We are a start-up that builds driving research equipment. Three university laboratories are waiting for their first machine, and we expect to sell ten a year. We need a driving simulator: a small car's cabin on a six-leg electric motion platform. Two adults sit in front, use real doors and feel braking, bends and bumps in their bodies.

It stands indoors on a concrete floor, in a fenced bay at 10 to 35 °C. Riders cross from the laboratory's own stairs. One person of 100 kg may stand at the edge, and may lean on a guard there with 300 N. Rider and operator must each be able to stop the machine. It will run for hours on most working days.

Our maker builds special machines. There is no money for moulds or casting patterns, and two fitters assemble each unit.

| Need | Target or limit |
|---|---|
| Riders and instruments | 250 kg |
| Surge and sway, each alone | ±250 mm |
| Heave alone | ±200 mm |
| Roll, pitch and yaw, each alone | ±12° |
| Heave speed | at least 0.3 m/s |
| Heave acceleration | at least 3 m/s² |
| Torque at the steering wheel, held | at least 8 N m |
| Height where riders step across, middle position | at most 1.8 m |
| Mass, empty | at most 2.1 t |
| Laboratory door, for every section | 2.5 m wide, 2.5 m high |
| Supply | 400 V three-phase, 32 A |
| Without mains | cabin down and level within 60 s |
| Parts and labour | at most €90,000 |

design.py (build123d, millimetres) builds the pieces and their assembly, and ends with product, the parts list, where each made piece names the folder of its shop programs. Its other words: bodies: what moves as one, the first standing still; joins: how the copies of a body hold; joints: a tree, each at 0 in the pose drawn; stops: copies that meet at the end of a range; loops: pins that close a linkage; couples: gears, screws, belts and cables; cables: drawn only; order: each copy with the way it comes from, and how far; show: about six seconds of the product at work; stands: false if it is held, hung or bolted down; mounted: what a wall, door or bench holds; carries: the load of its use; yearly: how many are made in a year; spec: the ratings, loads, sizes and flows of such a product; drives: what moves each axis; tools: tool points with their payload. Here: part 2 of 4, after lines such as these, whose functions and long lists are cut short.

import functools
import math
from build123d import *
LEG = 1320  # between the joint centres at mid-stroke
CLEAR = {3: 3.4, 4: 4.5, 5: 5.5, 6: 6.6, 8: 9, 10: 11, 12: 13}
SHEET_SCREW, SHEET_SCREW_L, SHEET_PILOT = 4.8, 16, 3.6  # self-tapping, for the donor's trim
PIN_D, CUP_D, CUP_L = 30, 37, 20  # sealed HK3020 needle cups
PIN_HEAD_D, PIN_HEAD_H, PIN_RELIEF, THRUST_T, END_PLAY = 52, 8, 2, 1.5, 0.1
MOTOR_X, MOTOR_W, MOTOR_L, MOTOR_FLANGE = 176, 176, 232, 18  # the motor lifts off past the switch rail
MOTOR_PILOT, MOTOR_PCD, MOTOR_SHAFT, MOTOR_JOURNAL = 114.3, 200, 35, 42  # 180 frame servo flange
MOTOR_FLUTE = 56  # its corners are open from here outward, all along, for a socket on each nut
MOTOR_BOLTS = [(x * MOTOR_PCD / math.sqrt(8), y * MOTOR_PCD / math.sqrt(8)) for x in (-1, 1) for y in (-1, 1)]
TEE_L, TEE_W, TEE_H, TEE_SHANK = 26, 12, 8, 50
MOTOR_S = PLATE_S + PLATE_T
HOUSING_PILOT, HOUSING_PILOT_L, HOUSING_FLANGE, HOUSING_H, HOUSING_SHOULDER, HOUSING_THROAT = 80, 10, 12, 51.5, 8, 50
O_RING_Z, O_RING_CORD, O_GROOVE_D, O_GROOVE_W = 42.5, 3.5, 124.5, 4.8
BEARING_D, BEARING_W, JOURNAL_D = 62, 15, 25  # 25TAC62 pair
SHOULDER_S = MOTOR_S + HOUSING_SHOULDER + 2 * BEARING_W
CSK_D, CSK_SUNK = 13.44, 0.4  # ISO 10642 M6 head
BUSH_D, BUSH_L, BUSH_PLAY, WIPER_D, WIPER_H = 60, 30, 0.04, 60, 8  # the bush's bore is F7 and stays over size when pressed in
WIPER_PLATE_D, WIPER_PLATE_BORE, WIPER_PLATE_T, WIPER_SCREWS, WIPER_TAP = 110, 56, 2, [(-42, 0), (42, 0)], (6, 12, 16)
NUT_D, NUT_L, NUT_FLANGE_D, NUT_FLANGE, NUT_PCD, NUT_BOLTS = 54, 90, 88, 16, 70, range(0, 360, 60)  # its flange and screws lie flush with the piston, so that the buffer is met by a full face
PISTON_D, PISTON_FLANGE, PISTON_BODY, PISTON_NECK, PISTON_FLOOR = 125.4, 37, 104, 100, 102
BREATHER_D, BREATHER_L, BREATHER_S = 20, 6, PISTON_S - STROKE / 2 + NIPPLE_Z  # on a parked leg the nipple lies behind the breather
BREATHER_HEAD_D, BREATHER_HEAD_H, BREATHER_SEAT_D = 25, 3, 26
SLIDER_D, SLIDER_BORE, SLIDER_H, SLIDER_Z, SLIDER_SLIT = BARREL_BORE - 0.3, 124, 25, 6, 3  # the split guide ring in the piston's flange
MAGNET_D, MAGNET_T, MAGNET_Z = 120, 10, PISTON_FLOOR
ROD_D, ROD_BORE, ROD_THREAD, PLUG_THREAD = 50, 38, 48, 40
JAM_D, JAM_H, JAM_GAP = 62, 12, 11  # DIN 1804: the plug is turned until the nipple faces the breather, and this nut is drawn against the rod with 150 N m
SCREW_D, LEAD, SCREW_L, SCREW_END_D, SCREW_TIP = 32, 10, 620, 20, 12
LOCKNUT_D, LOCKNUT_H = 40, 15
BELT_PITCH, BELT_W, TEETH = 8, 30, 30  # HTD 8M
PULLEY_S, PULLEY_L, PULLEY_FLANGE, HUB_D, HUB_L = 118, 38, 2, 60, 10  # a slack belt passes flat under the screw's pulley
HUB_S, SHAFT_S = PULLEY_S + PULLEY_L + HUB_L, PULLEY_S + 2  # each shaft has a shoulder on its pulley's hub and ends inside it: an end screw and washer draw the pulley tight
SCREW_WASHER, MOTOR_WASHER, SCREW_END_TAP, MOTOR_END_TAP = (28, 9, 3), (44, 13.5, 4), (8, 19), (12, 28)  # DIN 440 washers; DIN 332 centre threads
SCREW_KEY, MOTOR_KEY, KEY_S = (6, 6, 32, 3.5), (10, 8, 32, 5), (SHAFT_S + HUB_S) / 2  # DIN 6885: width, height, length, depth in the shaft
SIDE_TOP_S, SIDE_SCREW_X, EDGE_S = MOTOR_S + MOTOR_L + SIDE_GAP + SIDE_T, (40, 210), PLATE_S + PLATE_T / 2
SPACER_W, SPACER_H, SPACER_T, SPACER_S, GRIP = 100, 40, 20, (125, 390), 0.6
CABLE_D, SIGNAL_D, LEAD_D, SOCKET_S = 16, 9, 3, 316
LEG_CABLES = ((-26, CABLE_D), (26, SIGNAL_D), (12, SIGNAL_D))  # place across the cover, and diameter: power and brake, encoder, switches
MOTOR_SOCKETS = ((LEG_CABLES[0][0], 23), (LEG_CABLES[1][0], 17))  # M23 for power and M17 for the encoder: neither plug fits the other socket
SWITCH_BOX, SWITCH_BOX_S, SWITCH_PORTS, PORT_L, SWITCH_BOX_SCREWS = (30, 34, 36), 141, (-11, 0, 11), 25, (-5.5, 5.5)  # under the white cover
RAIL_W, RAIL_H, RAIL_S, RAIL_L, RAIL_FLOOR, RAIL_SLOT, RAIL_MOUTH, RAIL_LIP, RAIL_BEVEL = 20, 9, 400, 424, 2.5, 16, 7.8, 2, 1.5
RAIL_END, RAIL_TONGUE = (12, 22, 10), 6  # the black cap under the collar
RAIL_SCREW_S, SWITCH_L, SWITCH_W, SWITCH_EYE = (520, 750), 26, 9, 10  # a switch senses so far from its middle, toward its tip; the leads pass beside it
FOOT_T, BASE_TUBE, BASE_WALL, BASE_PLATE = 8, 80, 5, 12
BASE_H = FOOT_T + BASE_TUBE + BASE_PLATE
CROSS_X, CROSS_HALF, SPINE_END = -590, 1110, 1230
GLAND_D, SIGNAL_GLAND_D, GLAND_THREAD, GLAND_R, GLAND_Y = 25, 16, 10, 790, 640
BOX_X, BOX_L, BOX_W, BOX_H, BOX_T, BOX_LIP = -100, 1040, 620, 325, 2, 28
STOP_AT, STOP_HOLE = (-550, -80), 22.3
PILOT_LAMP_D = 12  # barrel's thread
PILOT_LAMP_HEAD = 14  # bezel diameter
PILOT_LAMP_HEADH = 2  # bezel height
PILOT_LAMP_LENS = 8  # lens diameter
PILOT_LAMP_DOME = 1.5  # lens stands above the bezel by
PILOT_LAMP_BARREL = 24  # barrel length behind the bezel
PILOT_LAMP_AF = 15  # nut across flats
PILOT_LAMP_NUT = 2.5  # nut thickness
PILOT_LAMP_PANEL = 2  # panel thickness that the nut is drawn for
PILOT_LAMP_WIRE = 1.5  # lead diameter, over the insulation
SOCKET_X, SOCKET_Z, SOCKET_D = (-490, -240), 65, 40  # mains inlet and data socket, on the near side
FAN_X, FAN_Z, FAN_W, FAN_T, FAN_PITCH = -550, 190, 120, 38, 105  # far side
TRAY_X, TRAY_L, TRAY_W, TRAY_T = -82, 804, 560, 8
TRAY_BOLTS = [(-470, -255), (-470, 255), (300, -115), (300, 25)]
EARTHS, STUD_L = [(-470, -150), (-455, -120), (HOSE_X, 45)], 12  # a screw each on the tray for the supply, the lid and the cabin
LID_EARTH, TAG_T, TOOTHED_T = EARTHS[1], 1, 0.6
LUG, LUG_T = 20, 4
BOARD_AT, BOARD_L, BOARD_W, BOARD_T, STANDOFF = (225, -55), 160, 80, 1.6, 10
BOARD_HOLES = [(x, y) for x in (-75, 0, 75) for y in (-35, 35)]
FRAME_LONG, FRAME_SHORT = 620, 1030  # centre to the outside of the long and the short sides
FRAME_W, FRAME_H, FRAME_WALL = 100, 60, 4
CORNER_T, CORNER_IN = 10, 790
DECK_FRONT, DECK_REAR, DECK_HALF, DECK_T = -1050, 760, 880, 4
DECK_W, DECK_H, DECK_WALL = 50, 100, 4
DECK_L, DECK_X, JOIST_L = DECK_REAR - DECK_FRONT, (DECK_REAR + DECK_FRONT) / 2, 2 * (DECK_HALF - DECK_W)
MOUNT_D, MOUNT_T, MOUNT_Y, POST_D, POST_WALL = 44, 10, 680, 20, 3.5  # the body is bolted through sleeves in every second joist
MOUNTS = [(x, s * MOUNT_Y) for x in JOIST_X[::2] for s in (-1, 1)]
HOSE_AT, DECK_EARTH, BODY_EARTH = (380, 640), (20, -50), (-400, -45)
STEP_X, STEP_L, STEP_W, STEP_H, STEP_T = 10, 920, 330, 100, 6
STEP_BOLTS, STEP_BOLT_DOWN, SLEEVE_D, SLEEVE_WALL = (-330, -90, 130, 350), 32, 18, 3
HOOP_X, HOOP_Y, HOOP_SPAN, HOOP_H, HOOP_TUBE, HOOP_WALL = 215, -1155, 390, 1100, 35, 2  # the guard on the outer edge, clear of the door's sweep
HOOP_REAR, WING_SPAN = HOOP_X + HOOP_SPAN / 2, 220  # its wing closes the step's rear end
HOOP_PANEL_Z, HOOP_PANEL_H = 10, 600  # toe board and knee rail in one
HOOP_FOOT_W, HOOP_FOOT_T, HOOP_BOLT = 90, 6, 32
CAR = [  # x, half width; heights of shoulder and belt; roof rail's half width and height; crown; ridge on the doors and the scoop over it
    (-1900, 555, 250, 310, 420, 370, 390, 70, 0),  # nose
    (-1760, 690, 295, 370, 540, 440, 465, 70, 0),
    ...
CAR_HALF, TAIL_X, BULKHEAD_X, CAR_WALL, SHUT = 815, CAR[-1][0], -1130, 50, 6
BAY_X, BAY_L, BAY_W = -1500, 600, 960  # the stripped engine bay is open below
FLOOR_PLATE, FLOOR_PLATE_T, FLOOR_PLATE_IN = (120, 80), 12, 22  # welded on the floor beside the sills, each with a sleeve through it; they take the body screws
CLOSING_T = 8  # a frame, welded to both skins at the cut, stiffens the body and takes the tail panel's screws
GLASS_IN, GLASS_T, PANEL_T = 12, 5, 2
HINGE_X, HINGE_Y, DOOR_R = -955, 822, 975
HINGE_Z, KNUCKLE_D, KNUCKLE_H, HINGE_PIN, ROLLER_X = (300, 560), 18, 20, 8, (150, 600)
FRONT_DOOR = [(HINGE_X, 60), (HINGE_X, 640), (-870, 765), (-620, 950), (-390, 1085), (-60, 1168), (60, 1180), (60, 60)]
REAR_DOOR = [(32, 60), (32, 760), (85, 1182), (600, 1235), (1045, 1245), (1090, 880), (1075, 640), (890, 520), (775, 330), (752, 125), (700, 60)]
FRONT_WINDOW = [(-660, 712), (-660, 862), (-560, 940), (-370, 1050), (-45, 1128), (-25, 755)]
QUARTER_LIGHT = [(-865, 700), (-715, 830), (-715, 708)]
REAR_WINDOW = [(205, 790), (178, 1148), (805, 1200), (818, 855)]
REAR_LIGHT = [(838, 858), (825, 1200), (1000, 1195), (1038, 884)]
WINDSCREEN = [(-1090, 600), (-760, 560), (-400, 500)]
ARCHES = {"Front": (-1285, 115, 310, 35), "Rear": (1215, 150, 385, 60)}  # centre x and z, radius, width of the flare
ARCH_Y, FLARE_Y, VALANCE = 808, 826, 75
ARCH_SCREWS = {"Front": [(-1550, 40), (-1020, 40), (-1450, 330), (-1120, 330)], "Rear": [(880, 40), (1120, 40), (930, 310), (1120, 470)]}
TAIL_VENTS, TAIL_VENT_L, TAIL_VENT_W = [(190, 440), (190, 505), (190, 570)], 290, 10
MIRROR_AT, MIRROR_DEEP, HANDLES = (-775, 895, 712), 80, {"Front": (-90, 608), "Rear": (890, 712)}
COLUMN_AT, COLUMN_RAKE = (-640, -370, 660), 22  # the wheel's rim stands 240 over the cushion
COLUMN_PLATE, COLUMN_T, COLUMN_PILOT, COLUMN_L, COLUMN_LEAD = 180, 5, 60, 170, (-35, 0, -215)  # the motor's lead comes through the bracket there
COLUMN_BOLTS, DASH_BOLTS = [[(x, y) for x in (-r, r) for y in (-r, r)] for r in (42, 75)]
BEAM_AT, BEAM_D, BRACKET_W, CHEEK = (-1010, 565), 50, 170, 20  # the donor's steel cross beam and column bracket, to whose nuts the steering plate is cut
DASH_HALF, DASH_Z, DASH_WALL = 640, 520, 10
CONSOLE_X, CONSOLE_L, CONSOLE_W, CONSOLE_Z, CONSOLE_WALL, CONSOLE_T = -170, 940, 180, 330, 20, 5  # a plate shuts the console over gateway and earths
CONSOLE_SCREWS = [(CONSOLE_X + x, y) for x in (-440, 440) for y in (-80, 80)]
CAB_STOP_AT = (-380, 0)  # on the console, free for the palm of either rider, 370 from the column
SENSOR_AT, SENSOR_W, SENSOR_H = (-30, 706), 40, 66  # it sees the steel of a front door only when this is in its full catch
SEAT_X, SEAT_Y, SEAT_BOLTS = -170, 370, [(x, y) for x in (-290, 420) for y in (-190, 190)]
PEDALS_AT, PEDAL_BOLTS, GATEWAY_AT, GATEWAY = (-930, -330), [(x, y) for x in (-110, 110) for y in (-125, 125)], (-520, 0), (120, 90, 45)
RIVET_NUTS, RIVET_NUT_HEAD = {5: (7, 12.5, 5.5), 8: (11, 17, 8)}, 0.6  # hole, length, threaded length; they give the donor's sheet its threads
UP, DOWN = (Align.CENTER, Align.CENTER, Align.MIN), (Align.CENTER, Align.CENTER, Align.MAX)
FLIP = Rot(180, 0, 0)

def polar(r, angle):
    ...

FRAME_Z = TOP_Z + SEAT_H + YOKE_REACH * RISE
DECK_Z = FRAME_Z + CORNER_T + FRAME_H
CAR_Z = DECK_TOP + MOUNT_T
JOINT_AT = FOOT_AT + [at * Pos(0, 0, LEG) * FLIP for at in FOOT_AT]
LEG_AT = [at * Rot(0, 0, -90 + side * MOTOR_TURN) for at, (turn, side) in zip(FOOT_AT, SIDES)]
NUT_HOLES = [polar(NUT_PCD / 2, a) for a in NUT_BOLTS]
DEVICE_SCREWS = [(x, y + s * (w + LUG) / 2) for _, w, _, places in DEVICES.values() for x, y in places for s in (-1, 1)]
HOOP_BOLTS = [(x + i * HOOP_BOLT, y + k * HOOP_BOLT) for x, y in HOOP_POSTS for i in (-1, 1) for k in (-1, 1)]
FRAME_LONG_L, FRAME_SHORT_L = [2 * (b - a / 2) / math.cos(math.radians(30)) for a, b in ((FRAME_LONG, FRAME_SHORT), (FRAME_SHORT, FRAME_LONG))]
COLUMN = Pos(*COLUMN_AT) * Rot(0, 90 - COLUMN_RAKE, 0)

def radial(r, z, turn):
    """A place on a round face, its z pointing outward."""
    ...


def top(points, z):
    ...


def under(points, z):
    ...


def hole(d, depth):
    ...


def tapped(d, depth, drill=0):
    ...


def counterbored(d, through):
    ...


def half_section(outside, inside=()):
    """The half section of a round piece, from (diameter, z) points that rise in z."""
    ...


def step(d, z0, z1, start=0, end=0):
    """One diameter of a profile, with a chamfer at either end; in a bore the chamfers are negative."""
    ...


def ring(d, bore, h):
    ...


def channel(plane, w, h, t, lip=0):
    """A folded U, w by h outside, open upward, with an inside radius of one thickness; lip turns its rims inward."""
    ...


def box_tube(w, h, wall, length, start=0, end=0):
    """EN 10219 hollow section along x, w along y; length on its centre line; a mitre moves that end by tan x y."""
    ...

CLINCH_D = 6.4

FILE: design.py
STANDOFFS = [(BOARD_AT[0] + x, BOARD_AT[1] + y) for x, y in BOARD_HOLES]


def make_mounting_plate():
    with BuildPart() as plate:
        with BuildSketch():
            with Locations((TRAY_X, 0)):
                RectangleRounded(TRAY_L, TRAY_W, 6)
            with Locations(*TRAY_BOLTS):
                Circle(CLEAR[8] / 2, mode=Mode.SUBTRACT)
        extrude(amount=TRAY_T)
        with Locations(*top(DEVICE_SCREWS + EARTHS, TRAY_T)):
            tapped(5, TRAY_T)
        with Locations(*top(STANDOFFS, TRAY_T)):
            tapped(3, TRAY_T)
    return plate.part


def make_brake_board():
    with BuildPart() as board:
        with BuildSketch():
            Rectangle(BOARD_L, BOARD_W)
            with Locations(*BOARD_HOLES):
                Circle(1.6, mode=Mode.SUBTRACT)
        extrude(amount=BOARD_T)
    return board.part


# ---------------------------------------------------------------- upper frame, deck and step
MITRE_LOSS = FRAME_W * math.tan(math.radians(30))


def make_frame_side():
    return box_tube(FRAME_W, FRAME_H, FRAME_WALL, FRAME_LONG_L - MITRE_LOSS, -30, 30)


def make_frame_corner():
    return box_tube(FRAME_W, FRAME_H, FRAME_WALL, FRAME_SHORT_L - MITRE_LOSS, -30, 30)


def make_corner_plate():
    edge = [(x, (FRAME_LONG - x / 2) / math.cos(math.radians(30))) for x in (FRAME_SHORT, CORNER_IN)]
    with BuildPart() as plate:
        with BuildSketch() as outline:
            Polygon(*edge, *[(x, -y) for x, y in edge[::-1]], align=None)
            fillet(outline.vertices(), CORNER_T)
        extrude(amount=CORNER_T)
    return plate.part


def make_deck_rail():
    return box_tube(DECK_W, DECK_H, DECK_WALL, DECK_L)


RAIL_HOLES = [Pos(x - DECK_X, DECK_W / 2, DECK_H / 2 + DECK_T - STEP_BOLT_DOWN) * Rot(-90, 0, 0) for x in STEP_BOLTS]


def make_step_rail():
    with BuildPart() as rail:
        add(make_deck_rail())
        with Locations(*RAIL_HOLES):
            hole(CLEAR[10], DECK_W)
            hole(SLEEVE_D + 0.2, DECK_WALL)
    return rail.part


SLEEVE_L, JOIST_SLEEVE_L = DECK_W - DECK_WALL + 8, DECK_H - DECK_WALL + 3  # each stands out of its tube for the weld


def make_rail_sleeve():
    return ring(SLEEVE_D, SLEEVE_D - 2 * SLEEVE_WALL, SLEEVE_L)


def make_joist():
    return box_tube(DECK_W, DECK_H, DECK_WALL, JOIST_L)


JOIST_HOLES = under([(-MOUNT_Y, 0), (MOUNT_Y, 0)], -DECK_H / 2)


def make_mount_joist():
    with BuildPart() as joist:
        add(make_joist())
        with Locations(*JOIST_HOLES):
            hole(CLEAR[12], DECK_H)
            hole(POST_D + 0.5, DECK_WALL)
    return joist.part


def make_joist_sleeve():
    return ring(POST_D, POST_D - 2 * POST_WALL, JOIST_SLEEVE_L)


def make_rail_cap():
    with BuildPart() as cap:
        with BuildSketch():
            RectangleRounded(DECK_W, DECK_H, 2 * DECK_WALL)
            Circle(DECK_T / 2, mode=Mode.SUBTRACT)  # vent
        extrude(amount=DECK_T)
    return cap.part


def make_deck_plate():
    with BuildPart() as plate:
        with BuildSketch():
            with Locations((DECK_X, 0)):
                RectangleRounded(DECK_L, 2 * DECK_HALF, 4)
            with Locations(*MOUNTS):
                Circle(CLEAR[12] / 2, mode=Mode.SUBTRACT)
            with Locations(HOSE_AT):
                Circle(GLAND_D / 2 + 0.15, mode=Mode.SUBTRACT)
            with Locations(DECK_EARTH):
                Circle(CLEAR[5] / 2, mode=Mode.SUBTRACT)
        extrude(amount=DECK_T)
    return plate.part


def make_body_mount():
    return ring(MOUNT_D, CLEAR[12] + 2, MOUNT_T)


STEP_Y, TREAD_L = -DECK_HALF - STEP_W / 2, STEP_L - 2 * STEP_T


def make_step():
    with BuildPart() as tread:
        extrude(channel(Plane((0, 0, 0), (0, 1, 0), (-1, 0, 0)), STEP_W, STEP_H, STEP_T), TREAD_L / 2, both=True)
        with Locations(*[(x - STEP_X, y - STEP_Y) for x, y in HOOP_BOLTS]):
            hole(CLEAR[8], STEP_T)
        with Locations(*[Pos(x - STEP_X, STEP_W / 2, -STEP_BOLT_DOWN) * Rot(-90, 0, 0) for x in STEP_BOLTS]):
            hole(CLEAR[10], STEP_T)
    return tread.part


def make_step_end():
    """Welded to the tread and both its flanges with a 4 mm fillet inside, it carries a rider's weight to the bolted flange."""
    with BuildPart() as end:
        with BuildSketch() as outline:
            Rectangle(STEP_W, STEP_H, align=(Align.CENTER, Align.MAX))
            fillet(outline.vertices().group_by(Axis.Y)[-1], 2 * STEP_T)
        extrude(amount=STEP_T)
    return end.part


def make_step_rib():
    """Welded under the tread, between its flanges, it takes the guard's push from the posts' feet."""
    with BuildPart() as rib:
        with BuildSketch() as outline:
            Rectangle(STEP_W - 2 * STEP_T, STEP_H - 2 * STEP_T, align=(Align.CENTER, Align.MAX))
            fillet(outline.vertices().group_by(Axis.Y)[-1], 2 * STEP_T)
        extrude(amount=STEP_T)
    return rib.part


POST_L = HOOP_H - HOOP_FOOT_T - HOOP_TUBE / 2


def make_hoop_post():
    return box_tube(HOOP_TUBE, HOOP_TUBE, HOOP_WALL, POST_L, 0, 45)


def make_hoop_rail():
    return box_tube(HOOP_TUBE, HOOP_TUBE, HOOP_WALL, HOOP_SPAN, -45, 45)


def make_wing_rail():
    """It butts against the corner post and is mitred onto the inner one."""
    return box_tube(HOOP_TUBE, HOOP_TUBE, HOOP_WALL, WING_SPAN - HOOP_TUBE / 2, 0, 45)


def guard_panel(span):
    with BuildPart() as panel:
        Box(span - HOOP_TUBE, PANEL_T, HOOP_PANEL_H, align=UP)
    return panel.part


def make_hoop_panel():
    return guard_panel(HOOP_SPAN)


def make_wing_panel():
    return guard_panel(WING_SPAN)


def make_hoop_foot():
    with BuildPart() as foot:
        with BuildSketch():
            RectangleRounded(HOOP_FOOT_W, HOOP_FOOT_W, 8)
            Circle(CLEAR[8] / 2, mode=Mode.SUBTRACT)  # vents the post
            with GridLocations(2 * HOOP_BOLT, 2 * HOOP_BOLT, 2, 2):
                Circle(CLEAR[8] / 2, mode=Mode.SUBTRACT)
        extrude(amount=HOOP_FOOT_T)
    return foot.part


# ---------------------------------------------------------------- the donor car's skin
def car_row(x):
    """The row at any x, on curves that pass through the given rows and never overshoot them."""
    rates = [[(v - u) / (b[0] - a[0]) for u, v in zip(a, b)] for a, b in zip(CAR, CAR[1:])]
    slopes = [rates[0], *([2 * p * q / (p + q) if p * q > 0 else 0 for p, q in zip(a, b)] for a, b in zip(rates, rates[1:])), rates[-1]]
    k = max(i for i in range(len(CAR) - 1) if CAR[i][0] <= x)
    h = CAR[k + 1][0] - CAR[k][0]
    t = (x - CAR[k][0]) / h
    return [(1 + 2 * t) * (1 - t) ** 2 * a + t * (1 - t) ** 2 * h * p + t * t * (3 - 2 * t) * b + t * t * (t - 1) * h * q for a, b, p, q in zip(CAR[k], CAR[k + 1], slopes[k], slopes[k + 1])]


def car_runs(x, inset=0):
    """The right half of the body's section as (y, z) runs from sill to roof: two points a line, three an arc. An inset section has no creases."""
    _, w, shoulder, belt, rail_y, rail_z, crown, ridge, scoop = car_row(x)
    sill, waist = Vector(w - 35 - inset, inset), Vector(w - inset, shoulder - 0.2 * inset)
    ledge, rail, crest = Vector(w - 52 - inset, belt - 0.5 * inset), Vector(rail_y - 0.6 * inset, rail_z - 1.1 * inset), Vector(0, crown - 1.15 * inset)
    eave, roof = rail + (ledge - rail) * 0.16, rail + (crest - rail) * 0.12

    def bowed(a, b, bow):
        return a, (a + b) / 2 + Vector((b - a).Y, -(b - a).X) * bow, b

    if inset:
        lower = [bowed(sill, waist, 0.005)]
    else:
        marks = [sill, Vector(w - 8, ridge), Vector(w - 5 - scoop, ridge + 72), Vector(w - 4 - scoop / 2, ridge + 84), Vector(w - 7, shoulder - 14), waist]
        lower = [bowed(a, b, 0.015) if k == 3 else (a, b) for k, (a, b) in enumerate(zip(marks, marks[1:]))]
    runs = [*lower, bowed(waist, ledge, 0.04), bowed(ledge, eave, 0.025), (eave, (eave + roof) / 4 + rail / 2, roof), (roof, crest, Vector(-roof.X, roof.Y))]
    return [[(p.X, p.Y) for p in run] for run in runs]


def car_section(x, inset, plane):
    runs = car_runs(x, inset)
    runs += [[(-y, z) for y, z in run[::-1]] for run in runs[-2::-1]]
    runs += [[runs[-1][-1], runs[0][0]]]
    return plane * Wire([Edge.make_line(*run) if len(run) == 2 else Edge.make_three_point_arc(*run) for run in runs])


@functools.cache
def car_solid(inset=0):
    start = BULKHEAD_X if inset else CAR[0][0]
    places = [start + (TAIL_X - start) * k / 22 for k in range(23)]
    return Solid.make_loft([car_section(x, inset, Plane.YZ.offset(x)) for x in places])


def side_prism(points, side, grow=0, corner=20):
    """An outline (x, z), pushed through the body's left (-1) or right (1) side."""
    with BuildPart() as prism:
        with BuildSketch(Plane.XZ.offset(-side * 400)) as outline:
            Polygon(*points, align=None)
            fillet(outline.vertices(), corner)
            if grow:
                offset(amount=grow)
        extrude(amount=600, dir=(0, side, 0))
    return prism.part


def door_prism(which, side, grow=0):
    if which == "Rear":
        return side_prism(REAR_DOOR, side, grow, 25)
    return side_prism(FRONT_DOOR, side, grow, 25) & Solid.make_cylinder(DOOR_R + grow, 1400, Plane((HINGE_X, side * HINGE_Y, 0)))  # the shut face is swept about the hinge


PANES = {"Front": [(FRONT_WINDOW, 22), (QUARTER_LIGHT, 6)], "Rear": [(REAR_WINDOW, 35), (REAR_LIGHT, 22)]}


def windscreen_prism():
    with BuildPart() as prism:
        with BuildSketch(Plane.XY.offset(620)) as outline:
            Polygon(*[(x, -y) for x, y in WINDSCREEN], *WINDSCREEN[::-1], align=None)
            fillet(outline.vertices(), 50)
        extrude(amount=800)
    return prism.part


def arch_outline(which, grow, plane):
    x, z, r, _ = ARCHES[which]
    with BuildSketch(plane) as outline:
        with Locations((x, z)):
            Circle(r + grow)
            Rectangle(2 * (r + grow), 2 * r, align=(Align.CENTER, Align.MAX))
    return outline.sketch


def tail_screws():
    """In the middle of the cut wall."""
    outside, inside = car_runs(TAIL_X), car_runs(TAIL_X, CAR_WALL)
    half = [(400, CAR_WALL / 2), (765, 130), (780, 430)] + [tuple(round((a + b) / 2) for a, b in zip(outside[k][j], inside[k][j])) for k, j in ((-3, 0), (-1, 0))]
    return [(s * y, z) for y, z in half for s in (-1, 1)]


# Holes in the body, their z pointing outward. Only the seats, the earth and the column have the donor's own threads.
TAIL_SCREWS = [Pos(TAIL_X + CLOSING_T, y, z) * Rot(0, 90, 0) for y, z in tail_screws()]
FILLER_SCREWS = [Pos(x, s * ARCH_Y, z) * Rot(-90 * s, 0, 0) for which in ARCHES for s in (-1, 1) for x, z in ARCH_SCREWS[which]]
SEAT_SCREWS = top([(SEAT_X + x, s * SEAT_Y + y) for s in (-1, 1) for x, y in SEAT_BOLTS], CAR_WALL)
PEDAL_SCREWS = top([(PEDALS_AT[0] + x, PEDALS_AT[1] + y) for x, y in PEDAL_BOLTS], CAR_WALL)
GATEWAY_SCREWS = top([(GATEWAY_AT[0], GATEWAY_AT[1] + s * (GATEWAY[1] + LUG) / 2) for s in (-1, 1)], CAR_WALL)
SENSOR_SCREWS = top([(SENSOR_AT[0] + e * (SENSOR_W + LUG) / 2, s * SENSOR_AT[1]) for s in (-1, 1) for e in (-1, 1)], CAR_WALL)
CAR_THREADS = [(8, 22, SEAT_SCREWS), (5, 14, top([BODY_EARTH], CAR_WALL)), (8, 16, [COLUMN * at for at in top(DASH_BOLTS, 0)])]
SKIN_SCREWS = FILLER_SCREWS + GATEWAY_SCREWS + SENSOR_SCREWS
CAR_HOLES = [(POST_D + 0.5, CAR_WALL, under(MOUNTS, 0))] + [(RIVET_NUTS[d][0], RIVET_NUTS[d][1] + 5, places) for d, places in ((5, SKIN_SCREWS), (8, PEDAL_SCREWS))]


def knuckle(side, z, way):
    """One eye of a door hinge, with its leaf running forward (-1) into the pillar or back (1) into the door."""
    with BuildPart() as eye:
        with Locations((HINGE_X, side * HINGE_Y, z)):
            Cylinder(KNUCKLE_D / 2, KNUCKLE_H)
            with Locations((way * KNUCKLE_D, -side * KNUCKLE_D, 0)):
                Box(2 * KNUCKLE_D - 2, 2 * KNUCKLE_D - 2, KNUCKLE_H)
    return eye.part


def hinge_line(side, d, h):
    return [Solid.make_cylinder(d / 2, h, Plane((HINGE_X, side * HINGE_Y, z - h / 2))) for z in HINGE_Z]


def on_column(u):
    """The x and z of a point so far down the column's face."""
    at = (COLUMN * Pos(u, 0, 0)).position
    return at.X, at.Z


def cross_beam():
    (x, z), window = BEAM_AT, (COLUMN * Pos(*COLUMN_LEAD)).position
    with BuildPart() as beam:
        with BuildSketch(Plane.XZ):
            with Locations(BEAM_AT):
                Circle(BEAM_D / 2)
        extrude(amount=CAR_HALF - CAR_WALL + 10, both=True)
        with BuildSketch(*[Plane.XZ.offset(s * (BRACKET_W - CHEEK) / 2 - COLUMN_AT[1]) for s in (-1, 1)]):
            Polygon((x, z - CHEEK), on_column(BRACKET_W / 2), on_column(-BRACKET_W / 2), (x, z + CHEEK), align=None)
            with Locations((window.X, window.Z)):
                Circle(CHEEK, mode=Mode.SUBTRACT)
        extrude(amount=CHEEK / 2, both=True)
    return beam.part


def engine_bay():
    start, end = CAR[0][0] + CAR_WALL, BULKHEAD_X - CAR_WALL
    places = [start + (end - start) * k / 6 for k in range(7)]
    return [Solid.make_loft([car_section(x, CAR_WALL, Plane.YZ.offset(x)) for x in places]), Pos(BAY_X, 0) * Box(BAY_L, BAY_W, 2 * CAR_WALL + 2)]


def make_car_body():
    with BuildPart() as wheelhouses:
        for which, (_, _, _, flare) in ARCHES.items():
            for s in (-1, 1):
                loft([arch_outline(which, grow, Plane.XZ.offset(-s * y)) for grow, y in ((flare, 700), (flare, ARCH_Y - 10), (12, FLARE_Y))], ruled=True)
        with Locations((TAIL_X, 0, 0)):
            Box(4000, 2000, 1000, align=(Align.MAX, Align.CENTER, Align.MIN), mode=Mode.INTERSECT)
    with BuildPart() as recesses:
        for s in (-1, 1):
            for which in ARCHES:
                extrude(arch_outline(which, 0, Plane.XZ.offset(-s * ARCH_Y)), 100, dir=(0, s, 0))
        with Locations(*[(CAR[0][0], 0, z) for z in (150, 200, 250)]):  # grille
            Box(40, 620, 30)
        with Locations((*HOSE_AT, 0)):
            Cylinder(22, CAR_WALL + 1, align=UP)
        with Locations((*DECK_EARTH, 0)):  # the deck's earth screw is reached from the cabin
            Cylinder(35, CAR_WALL + 1, align=UP)
    openings = [door_prism(which, s, SHUT) for which in ARCHES for s in (-1, 1)] + [windscreen_prism()] + engine_bay()
    holes = [at * Cylinder(d / 2, depth, align=DOWN) for d, depth, places in CAR_THREADS + CAR_HOLES for at in places]
    eyes = [knuckle(s, z + k * (KNUCKLE_H + 0.1), -1).cut(*hinge_line(s, HINGE_PIN + 0.1, 4 * KNUCKLE_H)) for s in (-1, 1) for z in HINGE_Z for k in (-1, 1)]
    with BuildPart() as body:
        add(car_solid().cut(car_solid(CAR_WALL)).fuse(*wheelhouses.solids()).cut(*openings, *recesses.solids()).fuse(*eyes, cross_beam()).cut(*holes), clean=False)
    return body.part


@functools.cache
def left_door(which):
    x, z = HANDLES[which]
    with BuildPart() as fittings:
        if which == "Front":
            with Locations((MIRROR_AT[0], -MIRROR_AT[1], MIRROR_AT[2])):
                Box(MIRROR_DEEP, 170, 108)
                fillet(fittings.edges(), 24)
            with Locations((MIRROR_AT[0], 80 - MIRROR_AT[1], MIRROR_AT[2] - 46)):  # the mirror's arm
                Box(44, 120, 30)
        with BuildSketch(Plane.XY.offset(z - 14)):  # the handle's bow
            with Locations((x, 10 - CAR_HALF)):
                RectangleRounded(190, 76, 30)
                RectangleRounded(120, 48, 16, mode=Mode.SUBTRACT)
        extrude(amount=28)
    with BuildPart() as door:
        add(car_solid() & door_prism(which, -1))
        for points, corner in PANES[which]:
            add(side_prism(points, -1, 0, corner), mode=Mode.SUBTRACT)
        add(fittings.part)
        add(car_solid(CAR_WALL), mode=Mode.SUBTRACT)
        if which == "Rear":
            with Locations(*[(x, CAR_WALL + 10 - CAR_HALF, REAR_DOOR[0][1] - SHUT) for x in ROLLER_X]):  # it is locked on its rollers
                Box(60, 24, 2 * SHUT, align=UP)
        else:
            add(hinge_line(-1, KNUCKLE_D + 2, 3 * KNUCKLE_H + 2), mode=Mode.SUBTRACT)
            add([knuckle(-1, z, 1) for z in HINGE_Z] + hinge_line(-1, HINGE_PIN, 3 * KNUCKLE_H))
    return door.part


def glazing(prism):
    return (car_solid(GLASS_IN) & prism) - car_solid(GLASS_IN + GLASS_T)


@functools.cache
def left_pane(which, k):
    points, corner = PANES[which][k]
    return glazing(side_prism(points, -1, 0, corner))


def on_side(shape, side):
    return shape if side < 0 else mirror(shape, Plane.XZ)


def make_door(which, side):
    return on_side(left_door(which), side)


def make_pane(which, k, side):
    return on_side(left_pane(which, k), side)


def make_windscreen():
    return glazing(windscreen_prism())


def make_mirror_glass():
    with BuildPart() as glass:
        with BuildSketch(Plane.YZ):
            RectangleRounded(122, 60, 12)
        extrude(amount=3)
    return glass.part


def make_inner_mirror():
    with BuildPart() as inner:
        with BuildSketch(Plane.YZ.offset(-630)):
            with Locations((0, 1020)):
                RectangleRounded(240, 70, 28)
        extrude(amount=30)
        with Locations((-615, 0, 1045)):
            Cylinder(12, 120, align=UP)
        add(car_solid(GLASS_IN + GLASS_T), mode=Mode.INTERSECT)
    return inner.part


def make_dashboard():
    """With the centre console; both are hollow, and the cabin's leads run inside them."""
    front, rear, inner = CONSOLE_X - CONSOLE_L / 2, CONSOLE_X + CONSOLE_L / 2, CONSOLE_W - 2 * CONSOLE_WALL
    outline = [(BULKHEAD_X, DASH_Z), (COLUMN_AT[0], DASH_Z), on_column(100), on_column(-100), (-800, 740), (BULKHEAD_X, 610)]
    with BuildPart() as dash:
        with BuildSketch(Plane.XZ):
            Polygon(*outline, align=None)
        extrude(amount=DASH_HALF, both=True)
        with BuildSketch(Plane.XZ):
            Polygon((BULKHEAD_X, CAR_WALL), (rear, CAR_WALL), (rear, CONSOLE_Z), (front - CONSOLE_WALL, CONSOLE_Z), (-760, DASH_Z), (BULKHEAD_X, DASH_Z), align=None)
        extrude(amount=CONSOLE_W / 2, both=True)
        with BuildSketch(Plane.XZ):
            Polygon(*outline, align=None)
            offset(amount=-DASH_WALL)
        extrude(amount=DASH_HALF - DASH_WALL, both=True, mode=Mode.SUBTRACT)
        with BuildSketch(Plane.XZ):
            Polygon((BULKHEAD_X + CONSOLE_WALL, 0), (rear - CONSOLE_WALL, 0), (rear - CONSOLE_WALL, CONSOLE_Z + 1), (front + CONSOLE_WALL, CONSOLE_Z + 1), (front + CONSOLE_WALL, CONSOLE_Z - CONSOLE_WALL),
                    (-680, CONSOLE_Z - CONSOLE_WALL), (-800, DASH_Z + 2 * DASH_WALL), (BULKHEAD_X + CONSOLE_WALL, DASH_Z + 2 * DASH_WALL), align=None)
        extrude(amount=inner / 2, both=True, mode=Mode.SUBTRACT)
        with BuildSketch(Plane.XZ):
            with Locations(BEAM_AT):
                Circle(BEAM_D / 2 + 1)
        extrude(amount=DASH_HALF, both=True, mode=Mode.SUBTRACT)
        with Locations(COLUMN):
            Box(BRACKET_W + 2, BRACKET_W + 2, 6 * DASH_WALL, mode=Mode.SUBTRACT)
        with Locations((rear, 0, CAR_WALL), (PEDALS_AT[0] - 70, -CONSOLE_W / 2, CAR_WALL)):  # ways for the leads
            Box(3 * CONSOLE_WALL, 3 * CONSOLE_WALL, 2 * CONSOLE_WALL, align=UP, mode=Mode.SUBTRACT)
        with Locations(*top(CONSOLE_SCREWS, CONSOLE_Z)):
            hole(SHEET_PILOT, SHEET_SCREW_L)
    return dash.part


# ---------------------------------------------------------------- what closes the cut body
def make_floor_plate():
    with BuildPart() as plate:
        with BuildSketch():
            with Locations((0, -FLOOR_PLATE_IN)):
                RectangleRounded(*FLOOR_PLATE, 10)
        extrude(amount=FLOOR_PLATE_T)
        with Locations((0, 0, FLOOR_PLATE_T)):
            tapped(12, FLOOR_PLATE_T)
    return plate.part


def make_floor_sleeve():
    return ring(POST_D, POST_D - 2 * POST_WALL, CAR_WALL)


def make_closing_frame():
    with BuildPart() as frame:
        with BuildSketch():
            add(Face(car_section(TAIL_X, 0, Plane.XY)))
            add(Face(car_section(TAIL_X, CAR_WALL, Plane.XY)), mode=Mode.SUBTRACT)
        extrude(amount=CLOSING_T)
        with Locations(*top(tail_screws(), CLOSING_T)):
            tapped(6, CLOSING_T)
    return frame.part


def make_tail_panel():
    with BuildPart() as panel:
        with BuildSketch():
            add(Face(car_section(TAIL_X, 0, Plane.XY)))
            with Locations(*tail_screws()):
                Circle(CLEAR[6] / 2, mode=Mode.SUBTRACT)
            with Locations(*TAIL_VENTS):
                SlotOverall(TAIL_VENT_L, TAIL_VENT_W, mode=Mode.SUBTRACT)
        extrude(amount=PANEL_T)
    return panel.part


def arch_panel(which):
    with BuildPart() as panel:
        with BuildSketch():
            add(arch_outline(which, -2, Plane.XY))
            with Locations((TAIL_X, -VALANCE if which == "Front" else 0)):
                Rectangle(4000, 1000, align=(Align.MAX, Align.MIN), mode=Mode.INTERSECT)
            if which == "Front":
                with Locations((DECK_FRONT - 15, 0)):
                    Rectangle(200, 200, align=(Align.MIN, Align.MAX), mode=Mode.SUBTRACT)
            with Locations(*ARCH_SCREWS[which]):
                Circle(CLEAR[5] / 2, mode=Mode.SUBTRACT)
        extrude(amount=PANEL_T)
    return panel.part


def make_front_arch_panel():
    return arch_panel("Front")


def make_rear_arch_panel():
    return arch_panel("Rear")


def make_steering_plate():
    with BuildPart() as plate:
        with BuildSketch():
            RectangleRounded(COLUMN_PLATE, COLUMN_PLATE, 8)
            Circle(COLUMN_PILOT / 2 + 0.2, mode=Mode.SUBTRACT)
            with Locations(*COLUMN_BOLTS, *DASH_BOLTS):
                Circle(CLEAR[8] / 2, mode=Mode.SUBTRACT)
        extrude(amount=COLUMN_T)
    return plate.part


def make_console_plate():
    with BuildPart() as plate:
        with BuildSketch():
            with Locations((CONSOLE_X, 0)):
                RectangleRounded(CONSOLE_L, CONSOLE_W, 8)
            with Locations(*CONSOLE_SCREWS):
                Circle(CLEAR[5] / 2, mode=Mode.SUBTRACT)
            with Locations(CAB_STOP_AT):
                Circle(STOP_HOLE / 2, mode=Mode.SUBTRACT)
        extrude(amount=CONSOLE_T)
    return plate.part


# ---------------------------------------------------------------- bought parts
HEADS = {3: (5.5, 2.5), 4: (7, 3), 5: (8.5, 4), 6: (10, 5), 8: (13, 6), 10: (16, 8), 12: (18, 10)}  # ISO 4762: head, key
BUTTONS = {4: (7.6, 2.2, 2.5), 5: (9.5, 2.75, 3), 6: (10.5, 3.3, 4), 8: (14, 4.4, 5)}  # ISO 7380: head, height, key
NUTS = {5: (8, 4.7), 8: (13, 6.8), 10: (16, 8.4), 12: (18, 10.8)}  # ISO 4032 and ISO 7040: flats, height of the hexagon


def hexagon(flats, z):
    with BuildSketch(Plane.XY.offset(z)) as outline:
        RegularPolygon(flats / 2, 6, major_radius=False)
    return outline.sketch


@functools.cache
def make_screw(standard, d, length):
    if standard == "ISO4762":
        head, high, key = step(HEADS[d][0], 0, d), d, HEADS[d][1]
    elif standard == "ISO7380":
        across, high, key = BUTTONS[d]
        head = [(across, 0), (across, 0.15 * high), (0.8 * across, 0.65 * high), (0.44 * across, high)]
    elif standard == "ISO10642":
        head, high, key = [(CSK_D, 0)], 0, 4
    else:  # ISO 4026 set screw
        head, high, key = [], 0, d / 2
    with BuildPart() as screw:
        revolve(half_section(step(d, -length, (d - CSK_D) / 2 if standard == "ISO10642" else 0) + head), Axis.Z)
        extrude(hexagon(key, high), -0.55 * (high or d * 0.7), mode=Mode.SUBTRACT)
    return screw.part


def make_sheet_screw():
    with BuildPart() as screw:
        revolve(half_section([(1, -SHEET_SCREW_L), (SHEET_SCREW, 0.8 * SHEET_SCREW - SHEET_SCREW_L), (SHEET_SCREW, 0), (9.1, 0), (9.1, 2.3), (6.1, 4)]), Axis.Z)
    return screw.part


def make_rivet_nut(d):
    body, length, threaded = RIVET_NUTS[d]
    end = RIVET_NUT_HEAD - length
    with BuildPart() as nut:
        revolve(half_section(step(body, end, 0, 0.4) + step(body + 1, 0, RIVET_NUT_HEAD), step(d, end, end + threaded) + step(CLEAR[d], end + threaded, RIVET_NUT_HEAD)), Axis.Z)
    return nut.part


def make_nut(d, flats=0, high=0):
    flats, high = (flats, high) if flats else NUTS[d]
    with BuildPart() as nut:
        extrude(hexagon(flats, 0), high)
        Cylinder(d / 2, high, align=UP, mode=Mode.SUBTRACT)
    return nut.part


def make_lock_nut(d):
    flats, high = NUTS[d]
    with BuildPart() as nut:
        add(make_nut(d))
        revolve(half_section([(0.94 * flats, high), (0.8 * flats, high + 0.3 * d)], step(d, high, high + 0.3 * d)), Axis.Z)
    return nut.part


def make_pin(d, length):
    with BuildPart() as pin:
        revolve(half_section(step(d, 0, length, 0.8, 0.8)), Axis.Z)
    return pin.part


def make_key(w, h, length, sunk):
    """Its underside lies on x = 0, its length along z."""
    with BuildPart() as key:
        with BuildSketch(Plane.YZ):
            SlotOverall(length, w, rotation=90)
        extrude(amount=h)
    return key.part


def key_at(shaft, key, z):
    return Pos(shaft / 2 - key[3], 0, z)


THREAD_END = HUB_S - SHOULDER_S


def make_ball_screw():
    with BuildPart() as screw:
        revolve(half_section(step(SCREW_END_D, SHAFT_S - SHOULDER_S, THREAD_END, 1) + step(JOURNAL_D, THREAD_END, 0)
                             + step(SCREW_D, 0, SCREW_L) + step(SCREW_END_D, SCREW_L, SCREW_L + SCREW_TIP, 0, 0.5)), Axis.Z)
        add(key_at(SCREW_END_D, SCREW_KEY, KEY_S - SHOULDER_S) * make_key(*SCREW_KEY), mode=Mode.SUBTRACT)
        with Locations((0, 0, SCREW_L + SCREW_TIP)):
            hole(8, 18)
        with Locations(*under([(0, 0)], SHAFT_S - SHOULDER_S)):
            hole(*SCREW_END_TAP)
    return screw.part


def make_ball_nut():
    with BuildPart() as nut:
        Cylinder(NUT_FLANGE_D / 2, NUT_FLANGE, align=DOWN)
        with Locations(*under(NUT_HOLES, -NUT_FLANGE)):
            counterbored(8, NUT_FLANGE)
        Cylinder(NUT_D / 2, NUT_L - NUT_FLANGE, align=UP)
        Cylinder(SCREW_D / 2 + 0.05, 2 * NUT_L, mode=Mode.SUBTRACT)
    return nut.part

def ball_row(play):
    """Where the two rings of a screw bearing meet: the row of balls stands out of the inner ring."""
    return [(d + play, z) for d, z in ((40, 0), (40, 3), (51, 5.5), (51, BEARING_W - 5.5), (40, BEARING_W - 3), (40, BEARING_W))]


def make_bearing_inner():
    with BuildPart() as inner:
        revolve(half_section(ball_row(0), step(JOURNAL_D, 0, BEARING_W)), Axis.Z)
    return inner.part


def make_bearing_outer():
    with BuildPart() as outer:
        revolve(half_section(step(BEARING_D, 0, BEARING_W), [(HOUSING_THROAT - 4, 0), (HOUSING_THROAT - 4, 2), *ball_row(0.1)[1:-1], (HOUSING_THROAT - 4, BEARING_W - 2), (HOUSING_THROAT - 4, BEARING_W)]), Axis.Z)
    return outer.part


def make_locknut():
    with BuildPart() as nut:
        add(ring(LOCKNUT_D, JOURNAL_D, LOCKNUT_H))
        with PolarLocations(LOCKNUT_D / 2, 4):
            Box(4, 5, LOCKNUT_H - 4, align=UP, mode=Mode.SUBTRACT)
    return nut.part


def make_jam_nut():
    with BuildPart() as nut:
        add(ring(JAM_D, PLUG_THREAD, JAM_H))
        with PolarLocations(JAM_D / 2, 4):
            Box(7, 8, JAM_H, align=UP, mode=Mode.SUBTRACT)
    return nut.part


def make_rod_bush():
    with BuildPart() as bush:
        revolve(half_section(step(BUSH_D + 0.02, 0, BUSH_L, 0, 1), step(ROD_D + BUSH_PLAY, 0, BUSH_L, -1, -0.5)), Axis.Z)
    return bush.part


PITCH_R = TEETH * BELT_PITCH / (2 * math.pi)
BELT_LAND, BELT_BACK, BELT_TOOTH = 0.69, 1.55, ((-2.8, 0), (-1.6, 2.9), (1.6, 2.9), (2.8, 0))  # HTD 8M; a tooth along the belt, and its depth
BELT_S = PULLEY_S + PULLEY_L / 2


def make_pulley(bore, key, flanged):
    """Only the screw's pulley has flanges: the motor lifts out of the belt with its own."""
    tip = PITCH_R - BELT_LAND - 0.02
    with BuildPart() as pulley:
        with BuildSketch():
            Polygon(*[polar(tip - 1.15 * depth, math.degrees((k * BELT_PITCH + 1.1 * along) / PITCH_R)) for k in range(TEETH) for along, depth in BELT_TOOTH], align=None)
        extrude(amount=PULLEY_L)
        if flanged:
            with Locations((0, 0, 0), (0, 0, PULLEY_L - PULLEY_FLANGE)):
                Cylinder(PITCH_R + 3.5, PULLEY_FLANGE, align=UP)
        with Locations((0, 0, PULLEY_L)):
            Cylinder(HUB_D / 2, HUB_L, align=UP)
        Cylinder(bore / 2, PULLEY_L + HUB_L, align=UP, mode=Mode.SUBTRACT)
        Box(bore / 2 + key[1] - key[3] + 0.3, key[0], PULLEY_L + HUB_L, align=(Align.MIN, Align.CENTER, Align.MIN), mode=Mode.SUBTRACT)
    return pulley.part


def make_belt():
    wrap = math.pi * PITCH_R

    def point(s, r):
        back, s = divmod(s, MOTOR_X + wrap)
        x, y = (s, r) if s < MOTOR_X else (MOTOR_X + r * math.sin((s - MOTOR_X) / PITCH_R), r * math.cos((s - MOTOR_X) / PITCH_R))
        return (MOTOR_X - x, -y) if back else (x, y)

    with BuildPart() as belt:
        with BuildSketch():
            with Locations((MOTOR_X / 2, 0)):
                SlotCenterToCenter(MOTOR_X, 2 * (PITCH_R + BELT_BACK))
            Polygon(*[point((k + 0.5) * BELT_PITCH + along, PITCH_R - BELT_LAND - depth) for k in range(TEETH + 2 * MOTOR_X // BELT_PITCH) for along, depth in BELT_TOOTH][::-1], align=None, mode=Mode.SUBTRACT)
        extrude(amount=BELT_W / 2, both=True)
    return belt.part


def rotor_profile(shaft, out, rotor, length, play=0):
    """A motor's shaft, which comes out at z = 0, and the rotor on it."""
    return step(shaft + play, -out, 30 - play / 2) + step(rotor + play, 30 - play / 2, length - 70 + play / 2) + step(shaft + play, length - 70 + play / 2, length - 30 + play)


PLUG_X = MOTOR_W / 2 + SPACER_H / 2


def make_motor():
    with BuildPart() as motor:
        with BuildSketch() as outline:
            Rectangle(MOTOR_W, MOTOR_W)
            chamfer(outline.vertices(), 6)
        extrude(amount=MOTOR_L)
        chamfer(motor.edges().group_by(Axis.Z)[-1], 4)
        Cylinder(MOTOR_PILOT / 2, 4, align=DOWN)
        with BuildSketch(Plane.XY.offset(MOTOR_FLANGE)):
            with GridLocations(MOTOR_W, MOTOR_W, 2, 2):
                RectangleRounded(MOTOR_W - 2 * MOTOR_FLUTE, MOTOR_W - 2 * MOTOR_FLUTE, 10)
        extrude(amount=MOTOR_L, mode=Mode.SUBTRACT)
        with Locations(*top(MOTOR_BOLTS, MOTOR_FLANGE)):
            hole(13.5, MOTOR_FLANGE)
        with BuildSketch(Plane.XY.offset(MOTOR_L - 62)):  # seam of the brake and encoder cover
            Rectangle(MOTOR_W + 2, MOTOR_W + 2)
            RectangleRounded(MOTOR_W - 3, MOTOR_W - 3, 16, mode=Mode.SUBTRACT)
        extrude(amount=1.5, mode=Mode.SUBTRACT)
        for y, d in MOTOR_SOCKETS:  # angled sockets
            with Locations((PLUG_X, y, SOCKET_S - MOTOR_S)):
                Box(SPACER_H - 4, d + 5, d + 5, align=UP)
                with Locations((-SPACER_H / 2, 0, 0)):
                    Box(8, d + 5, d + 5, align=UP)
                Cylinder(d / 2, 12, align=DOWN)
        with Locations(radial(MOTOR_W / 2, SPACER_S[1] - MOTOR_S, 0)):
            hole(6, 17)
        revolve(half_section(rotor_profile(MOTOR_JOURNAL, 5, 100, MOTOR_L, 0.08)), Axis.Z, mode=Mode.SUBTRACT)
    return motor.part


def make_motor_shaft():
    with BuildPart() as shaft:
        revolve(half_section(step(MOTOR_SHAFT, SHAFT_S - MOTOR_S, HUB_S - MOTOR_S, 1) + rotor_profile(MOTOR_JOURNAL, MOTOR_S - HUB_S, 100, MOTOR_L)), Axis.Z)
        add(key_at(MOTOR_SHAFT, MOTOR_KEY, KEY_S - MOTOR_S) * make_key(*MOTOR_KEY), mode=Mode.SUBTRACT)
        with Locations(*under([(0, 0)], SHAFT_S - MOTOR_S)):
            hole(*MOTOR_END_TAP)
    return shaft.part


def make_motor_plug(k):
    d, lead = MOTOR_SOCKETS[k][1], LEG_CABLES[k][1]
    with BuildPart() as plug:
        revolve(half_section(step(d - 1, -62, -46, 2) + step(d + 2, -46, -20) + step(d + 4, -20, 0, 1), step(lead + 0.4, -62, -12) + step(d, -12, 0)), Axis.Z)
    return plug.part


def make_switch_box():
    """Its back lies on x = 0; the three switches' plugs stand on top."""
    deep, w, h = SWITCH_BOX
    with BuildPart() as box:
        Box(deep, w, h, align=(Align.MIN, Align.CENTER, Align.MIN))
        with Locations(*[(SPACER_H / 2, y, h) for y in SWITCH_PORTS]):
            Cylinder(4.5, PORT_L, align=UP)
        with Locations(*[Pos(0, y, 0) * radial(deep, EDGE_S - SWITCH_BOX_S, 0) for y in SWITCH_BOX_SCREWS]):
            hole(CLEAR[4], deep)
    return box.part


def make_needle_cup():
    return ring(CUP_D, PIN_D + 0.04, CUP_L)


def make_thrust_washer():
    return ring(PIN_HEAD_D + 2, PIN_D + 2, THRUST_T)


def make_guide_ring():
    with BuildPart() as slider:
        add(ring(SLIDER_D, SLIDER_BORE, SLIDER_H))
        Box(SLIDER_SLIT, SLIDER_D, SLIDER_H, align=(Align.CENTER, Align.MIN, Align.MIN), mode=Mode.SUBTRACT)
    return slider.part


def make_breather():
    with BuildPart() as plug:
        Cylinder(BREATHER_D / 2, BREATHER_L, align=DOWN)
        Cylinder(BREATHER_HEAD_D / 2, BREATHER_HEAD_H, align=UP)
        extrude(hexagon(10, BREATHER_HEAD_H), -(BREATHER_HEAD_H + BREATHER_L) / 2, mode=Mode.SUBTRACT)
    return plug.part


def make_tee_bolt():
    with BuildPart() as bolt:
        Box(TEE_W, TEE_L, TEE_H, align=UP)
        revolve(half_section(step(12, -TEE_SHANK, 0, 1)), Axis.Z)
    return bolt.part


def make_magnet():
    return ring(MAGNET_D, PISTON_NECK + 0.2, MAGNET_T)


def make_o_ring():
    with BuildPart() as seal:
        Torus((O_GROOVE_D + O_RING_CORD) / 2, O_RING_CORD / 2)
    return seal.part


def make_wiper():
    with BuildPart() as wiper:
        revolve(half_section(step(WIPER_D + 0.2, 0, WIPER_H) + [(WIPER_PLATE_BORE - 1, WIPER_H), (ROD_D + 2, WIPER_H + 3)], [(ROD_D + 2, 0), (ROD_D + 2, WIPER_H - 2), (ROD_D - 0.3, WIPER_H + 3)]), Axis.Z)
    return wiper.part


def make_switch():
    with BuildPart() as switch:
        with Locations((RAIL_FLOOR, 0, 0)):
            Box(RAIL_H - RAIL_LIP - RAIL_FLOOR, SWITCH_W, SWITCH_L, align=(Align.MIN, Align.CENTER, Align.CENTER))
            Box(RAIL_H - RAIL_FLOOR, RAIL_MOUTH - 0.2, SWITCH_L, align=(Align.MIN, Align.CENTER, Align.CENTER))
    return switch.part


def make_switch_rail_cap():
    with BuildPart() as cap:
        Box(*RAIL_END, align=(Align.MIN, Align.CENTER, Align.MIN))
        with Locations((RAIL_FLOOR, 0, 0)):
            Box(RAIL_H - RAIL_LIP - RAIL_FLOOR, RAIL_SLOT + 0.04, RAIL_TONGUE, align=(Align.MIN, Align.CENTER, Align.MAX))
    return cap.part


def make_nipple():
    with BuildPart() as nipple:
        revolve(half_section(step(6, -5.5, 0) + [(4.5, 0), (4.5, 6), (6.5, 7.5), (6.5, 8.5), (3.5, 10.5)]), Axis.Z)
        extrude(hexagon(7, 0), 3)
    return nipple.part


def make_gland(d, lead):
    flats = high = round(1.22 * d)
    with BuildPart() as gland:
        extrude(hexagon(flats, 0), 0.6 * high)
        revolve(half_section(step(d, -GLAND_THREAD, 0) + step(flats - 1, 0, high, 0, flats / 8)), Axis.Z)
        Cylinder(lead / 2 + 0.1, 3 * high, mode=Mode.SUBTRACT)
    return gland.part


def socket_shell(mouth):
    return half_section(step(SOCKET_D, -20, 0) + step(70, 0, 6, 0, 1) + step(mouth + 12, 6, 24, 0, 2), step(0, -20, 4) + step(mouth, 4, 24))


def make_mains_inlet():
    with BuildPart() as inlet:
        revolve(socket_shell(44), Axis.Z)
        with Locations((0, 0, 4)):
            with PolarLocations(12, 5):
                Cylinder(2.5, 15, align=UP)
        with Locations((22, 0, 4)):  # key
            Box(6, 5, 18, align=UP)
    return inlet.part


def make_data_socket():
    """Smaller, with 24 female contacts and another key: the mains coupler does not go in."""
    with BuildPart() as socket:
        revolve(socket_shell(30), Axis.Z)
        with Locations((0, 0, 4)):
            Cylinder(11, 16, align=UP)
        with Locations((0, 0, 20)):
            for r, count in ((4.5, 8), (8.8, 16)):
                with PolarLocations(r, count):
                    hole(2, 8)
        with Locations((0, 15, 4)):  # key
            Box(3, 4, 18, align=UP)
    return socket.part


def make_pilot_lamp_bezel():
    with BuildPart() as bezel:
        Cylinder(PILOT_LAMP_HEAD / 2, PILOT_LAMP_HEADH, align=(Align.CENTER, Align.CENTER, Align.MIN))
        chamfer(bezel.edges().group_by(Axis.Z)[-1], 0.35 * PILOT_LAMP_HEADH)
        Cylinder(PILOT_LAMP_D / 2, PILOT_LAMP_BARREL, align=(Align.CENTER, Align.CENTER, Align.MAX))
        chamfer(bezel.edges().group_by(Axis.Z)[0], 0.4)
        with Locations((0, 0, PILOT_LAMP_HEADH)):
            Cylinder(PILOT_LAMP_LENS / 2, PILOT_LAMP_HEADH + 2, align=(Align.CENTER, Align.CENTER, Align.MAX), mode=Mode.SUBTRACT)
    return bezel.part


def make_pilot_lamp_lens():
    with BuildPart() as lens:
        with Locations((0, 0, -2)):
            Cylinder(PILOT_LAMP_LENS / 2 - 0.03, PILOT_LAMP_HEADH + PILOT_LAMP_DOME + 2, align=(Align.CENTER, Align.CENTER, Align.MIN))
        fillet(lens.edges().group_by(Axis.Z)[-1], 0.95 * PILOT_LAMP_DOME)
    return lens.part


def make_pilot_lamp_nut():
    with BuildPart() as nut:
        with BuildSketch(Plane.XY.offset(-PILOT_LAMP_PANEL - PILOT_LAMP_NUT)):
            RegularPolygon(PILOT_LAMP_AF / 2, 6, major_radius=False)
            Circle(PILOT_LAMP_D / 2 + 0.03, mode=Mode.SUBTRACT)
        extrude(amount=PILOT_LAMP_NUT)
    return nut.part


def make_pilot_lamp_leads():
    with BuildPart() as leads:
        with Locations((-PILOT_LAMP_D / 5, 0, -PILOT_LAMP_BARREL), (PILOT_LAMP_D / 5, 0, -PILOT_LAMP_BARREL)):
            Cylinder(PILOT_LAMP_WIRE / 2, 15, align=(Align.CENTER, Align.CENTER, Align.MAX))
    return leads.part


def make_door_sensor():
    with BuildPart() as sensor:
        Box(SENSOR_W + 2 * LUG, SENSOR_W, LUG_T, align=UP)
        Box(SENSOR_W, SENSOR_W, SENSOR_H, align=UP)
        with Locations(*[(e * (SENSOR_W + LUG) / 2, 0, LUG_T) for e in (-1, 1)]):
            hole(CLEAR[5], LUG_T)
    return sensor.part


def make_stop_button():
    with BuildPart() as button:
        revolve(half_section(step(21, -47, -13) + step(22, -13, 0) + step(29.5, 0, 11) + step(18, 11, 20) + [(40, 20), (40, 30), (34, 36), (20, 39)]), Axis.Z)
    return button.part


def make_fan():
    with BuildPart() as fan:
        with BuildSketch():
            RectangleRounded(FAN_W, FAN_W, 6)
            Circle(FAN_W / 2 - 2.5, mode=Mode.SUBTRACT)
            Circle(21)
            Rectangle(FAN_W - 2, 3)
            with GridLocations(FAN_PITCH, FAN_PITCH, 2, 2):
                Circle(2, mode=Mode.SUBTRACT)
        extrude(amount=FAN_T)
        for k in range(7):
            with Locations(Rot(0, 0, 360 / 7 * k + 12) * Pos(37, 0, FAN_T / 2) * Rot(35, 0, 0)):
                Box(36, 24, 1.5)
    return fan.part


def make_device(length, w, h, places=()):
    """A panel unit: a case with terminal strips along its top, on a foot with a screw hole at each end."""
    with BuildPart() as unit:
        Box(length, w + 2 * LUG, LUG_T, align=UP)
        Box(length, w, h - 8, align=UP)
        Box(length, w - 36, h, align=UP)
        with Locations(*[(0, s * (w + LUG) / 2, LUG_T) for s in (-1, 1)]):
            hole(CLEAR[5], LUG_T)
        if h > 140:  # cooling fins
            with Locations(*[(length / 2, 0, z) for z in range(14, 70, 10)]):
                Box(24, w, 5, mode=Mode.SUBTRACT)
    return unit.part


def make_standoff():
    with BuildPart() as post:
        extrude(hexagon(5.5, 0), STANDOFF)
        Cylinder(1.5, 5, align=DOWN)
        with Locations((0, 0, STANDOFF)):
            hole(3, 7)
    return post.part


def make_clinch_nut():
    with BuildPart() as nut:
        revolve(half_section(step(CLINCH_D, -0.9, 0) + step(8.7, 0, 2), step(5, -0.9, 2)), Axis.Z)
    return nut.part


def make_earth_stud():
    with BuildPart() as stud:
        revolve(half_section(step(5, 0, STUD_L, 0, 0.6)), Axis.Z)
    return stud.part


def make_toothed_washer():
    return ring(10, CLEAR[5] - 0.2, TOOTHED_T)


def make_ring_terminal():
    with BuildPart() as tag:
        add(ring(10, CLEAR[5] - 0.2, TAG_T))
        with Locations((13, 0, 0)):
            Box(18, 5, TAG_T, align=UP)
        with Locations((18, 0, 0)):
            Box(10, 6, 6, align=UP)
    return tag.part


WHEEL_SHAFT, WHEEL_OUT, WHEEL_HUB, WHEEL_D, WHEEL_MOTOR = 22, 150, 30, 370, 110


def make_steering_motor():
    with BuildPart() as motor:
        with BuildSketch():
            RectangleRounded(WHEEL_MOTOR, WHEEL_MOTOR, 8)
        extrude(amount=COLUMN_L)
        Cylinder(COLUMN_PILOT / 2, 4, align=DOWN)
        with Locations(*under(COLUMN_BOLTS, 0)):
            hole(8, 16)
        revolve(half_section(rotor_profile(WHEEL_SHAFT, 5, 60, COLUMN_L, 0.08)), Axis.Z, mode=Mode.SUBTRACT)
    return motor.part


def make_steering_shaft():
    with BuildPart() as shaft:
        revolve(half_section(rotor_profile(WHEEL_SHAFT, WHEEL_OUT, 60, COLUMN_L)), Axis.Z)
        with Locations((WHEEL_SHAFT / 2, 0, -WHEEL_OUT)):  # the flat that drives the wheel
            Box(6, WHEEL_SHAFT, WHEEL_HUB, align=UP, mode=Mode.SUBTRACT)
        with Locations(*under([(0, 0)], -WHEEL_OUT)):
            hole(8, 20)
    return shaft.part


def make_steering_wheel():
    with BuildPart() as wheel:
        with Locations((0, 0, 25)):
            Torus(WHEEL_D / 2 - 16, 16)
        Cylinder(55, WHEEL_HUB + 10, align=UP)
        for turn in (0, 100, -100):
            with Locations(Rot(0, 0, turn) * Pos(105, 0, 25)):
                Box(130, 36, 14)
        with BuildSketch():
            Circle(WHEEL_SHAFT / 2)
            with Locations((WHEEL_SHAFT / 2, 0)):
                Rectangle(6, WHEEL_SHAFT, mode=Mode.SUBTRACT)
        extrude(amount=WHEEL_HUB, mode=Mode.SUBTRACT)
        with Locations((0, 0, WHEEL_HUB + 10)):
            hole(CLEAR[8], 10)
    return wheel.part


def make_pedal_box():
    with BuildPart() as pedals:
        Box(260, 280, 6, align=UP)
        with Locations((-70, 0, 0)):
            Box(110, 220, 70, align=UP)
        for y, w in ((-55, 90), (75, 55)):
            with Locations(Pos(10, y, 3) * Rot(0, -25, 0) * Pos(0, 0, 8)):
                Box(16, 24, 190, align=UP)
                with Locations((10, 0, 110)):
                    Box(14, w, 100, align=UP)
        with Locations(*top(PEDAL_BOLTS, 6)):
            hole(CLEAR[8], 6)
    return pedals.part


def make_seat():
    with BuildPart() as seat:
        with BuildSketch(Plane.XZ) as side:
            Polygon((-260, 80), (285, 80), (385, 760), (285, 790), (140, 220), (-260, 250), align=None)
            fillet(side.vertices(), 40)
        extrude(amount=240, both=True)
        with BuildSketch(Plane.XZ):  # head rest
            with Locations((345, 925)):
                RectangleRounded(105, 190, 45)
        extrude(amount=120, both=True)
        with Locations((338, -60, 740), (338, 60, 740)):
            Cylinder(7, 120, align=UP)
        (front, y), (rear, _) = SEAT_BOLTS[0], SEAT_BOLTS[-1]
        with Locations(*[((front + rear) / 2, s * y, 0) for s in (-1, 1)]):  # rails
            Box(rear - front + 40, 36, 6, align=UP)
        with Locations(*[(10, s * y, 0) for s in (-1, 1)]):
            Box(440, 30, 120, align=UP)
        with Locations(*top(SEAT_BOLTS, 6)):
            hole(CLEAR[8], 6)
    return seat.part


# ---------------------------------------------------------------- where the copies sit
def each(frames, *places):
    return [frame * place for frame in frames for place in places]


def lift(*heights):
    return [Pos(0, 0, z) for z in heights]


def facing(point, x_dir, z_dir):
    return Plane(point, x_dir=x_dir, z_dir=z_dir).location


HERE, QUARTER, NEAR, FAR = Location(), Rot(0, 0, 90), Rot(90, 0, 0), Rot(-90, 0, 0)
YOKE_AT = JOINT_AT + each(JOINT_AT, QUARTER * FLIP)  # six each: on the floor frame, under the deck, under the belt cases, on the rods
PIN_AT = each(YOKE_AT, radial(0, 0, 0), radial(0, 0, 180))
ROD_AT = each(YOKE_AT[18:], Pos(0, 0, -LEG))
MOTOR_AT = each(LEG_AT, Pos(MOTOR_X, 0, 0))
ARM_AT = [Pos(CROSS_X, -CROSS_HALF) * Rot(0, 0, -90), Pos(SPINE_END, 0), Pos(CROSS_X, CROSS_HALF) * QUARTER]  # the floor frame's three ends, x outward
BOX_AT, CAR_AT, WHEEL_AT = [Pos(0, 0, BASE_H)], [Pos(0, 0, CAR_Z)], [Pos(0, 0, CAR_Z) * COLUMN]
TUBE_Z, TRAY_Z, LID_Z = FOOT_T + BASE_TUBE / 2, BASE_H + BOX_T + TRAY_T, BASE_H + BOX_H + BOX_T
RAIL_Y, RAIL_Z, RING_Z = DECK_HALF - DECK_W / 2, DECK_Z + DECK_H / 2, FRAME_Z + CORNER_T + FRAME_H / 2
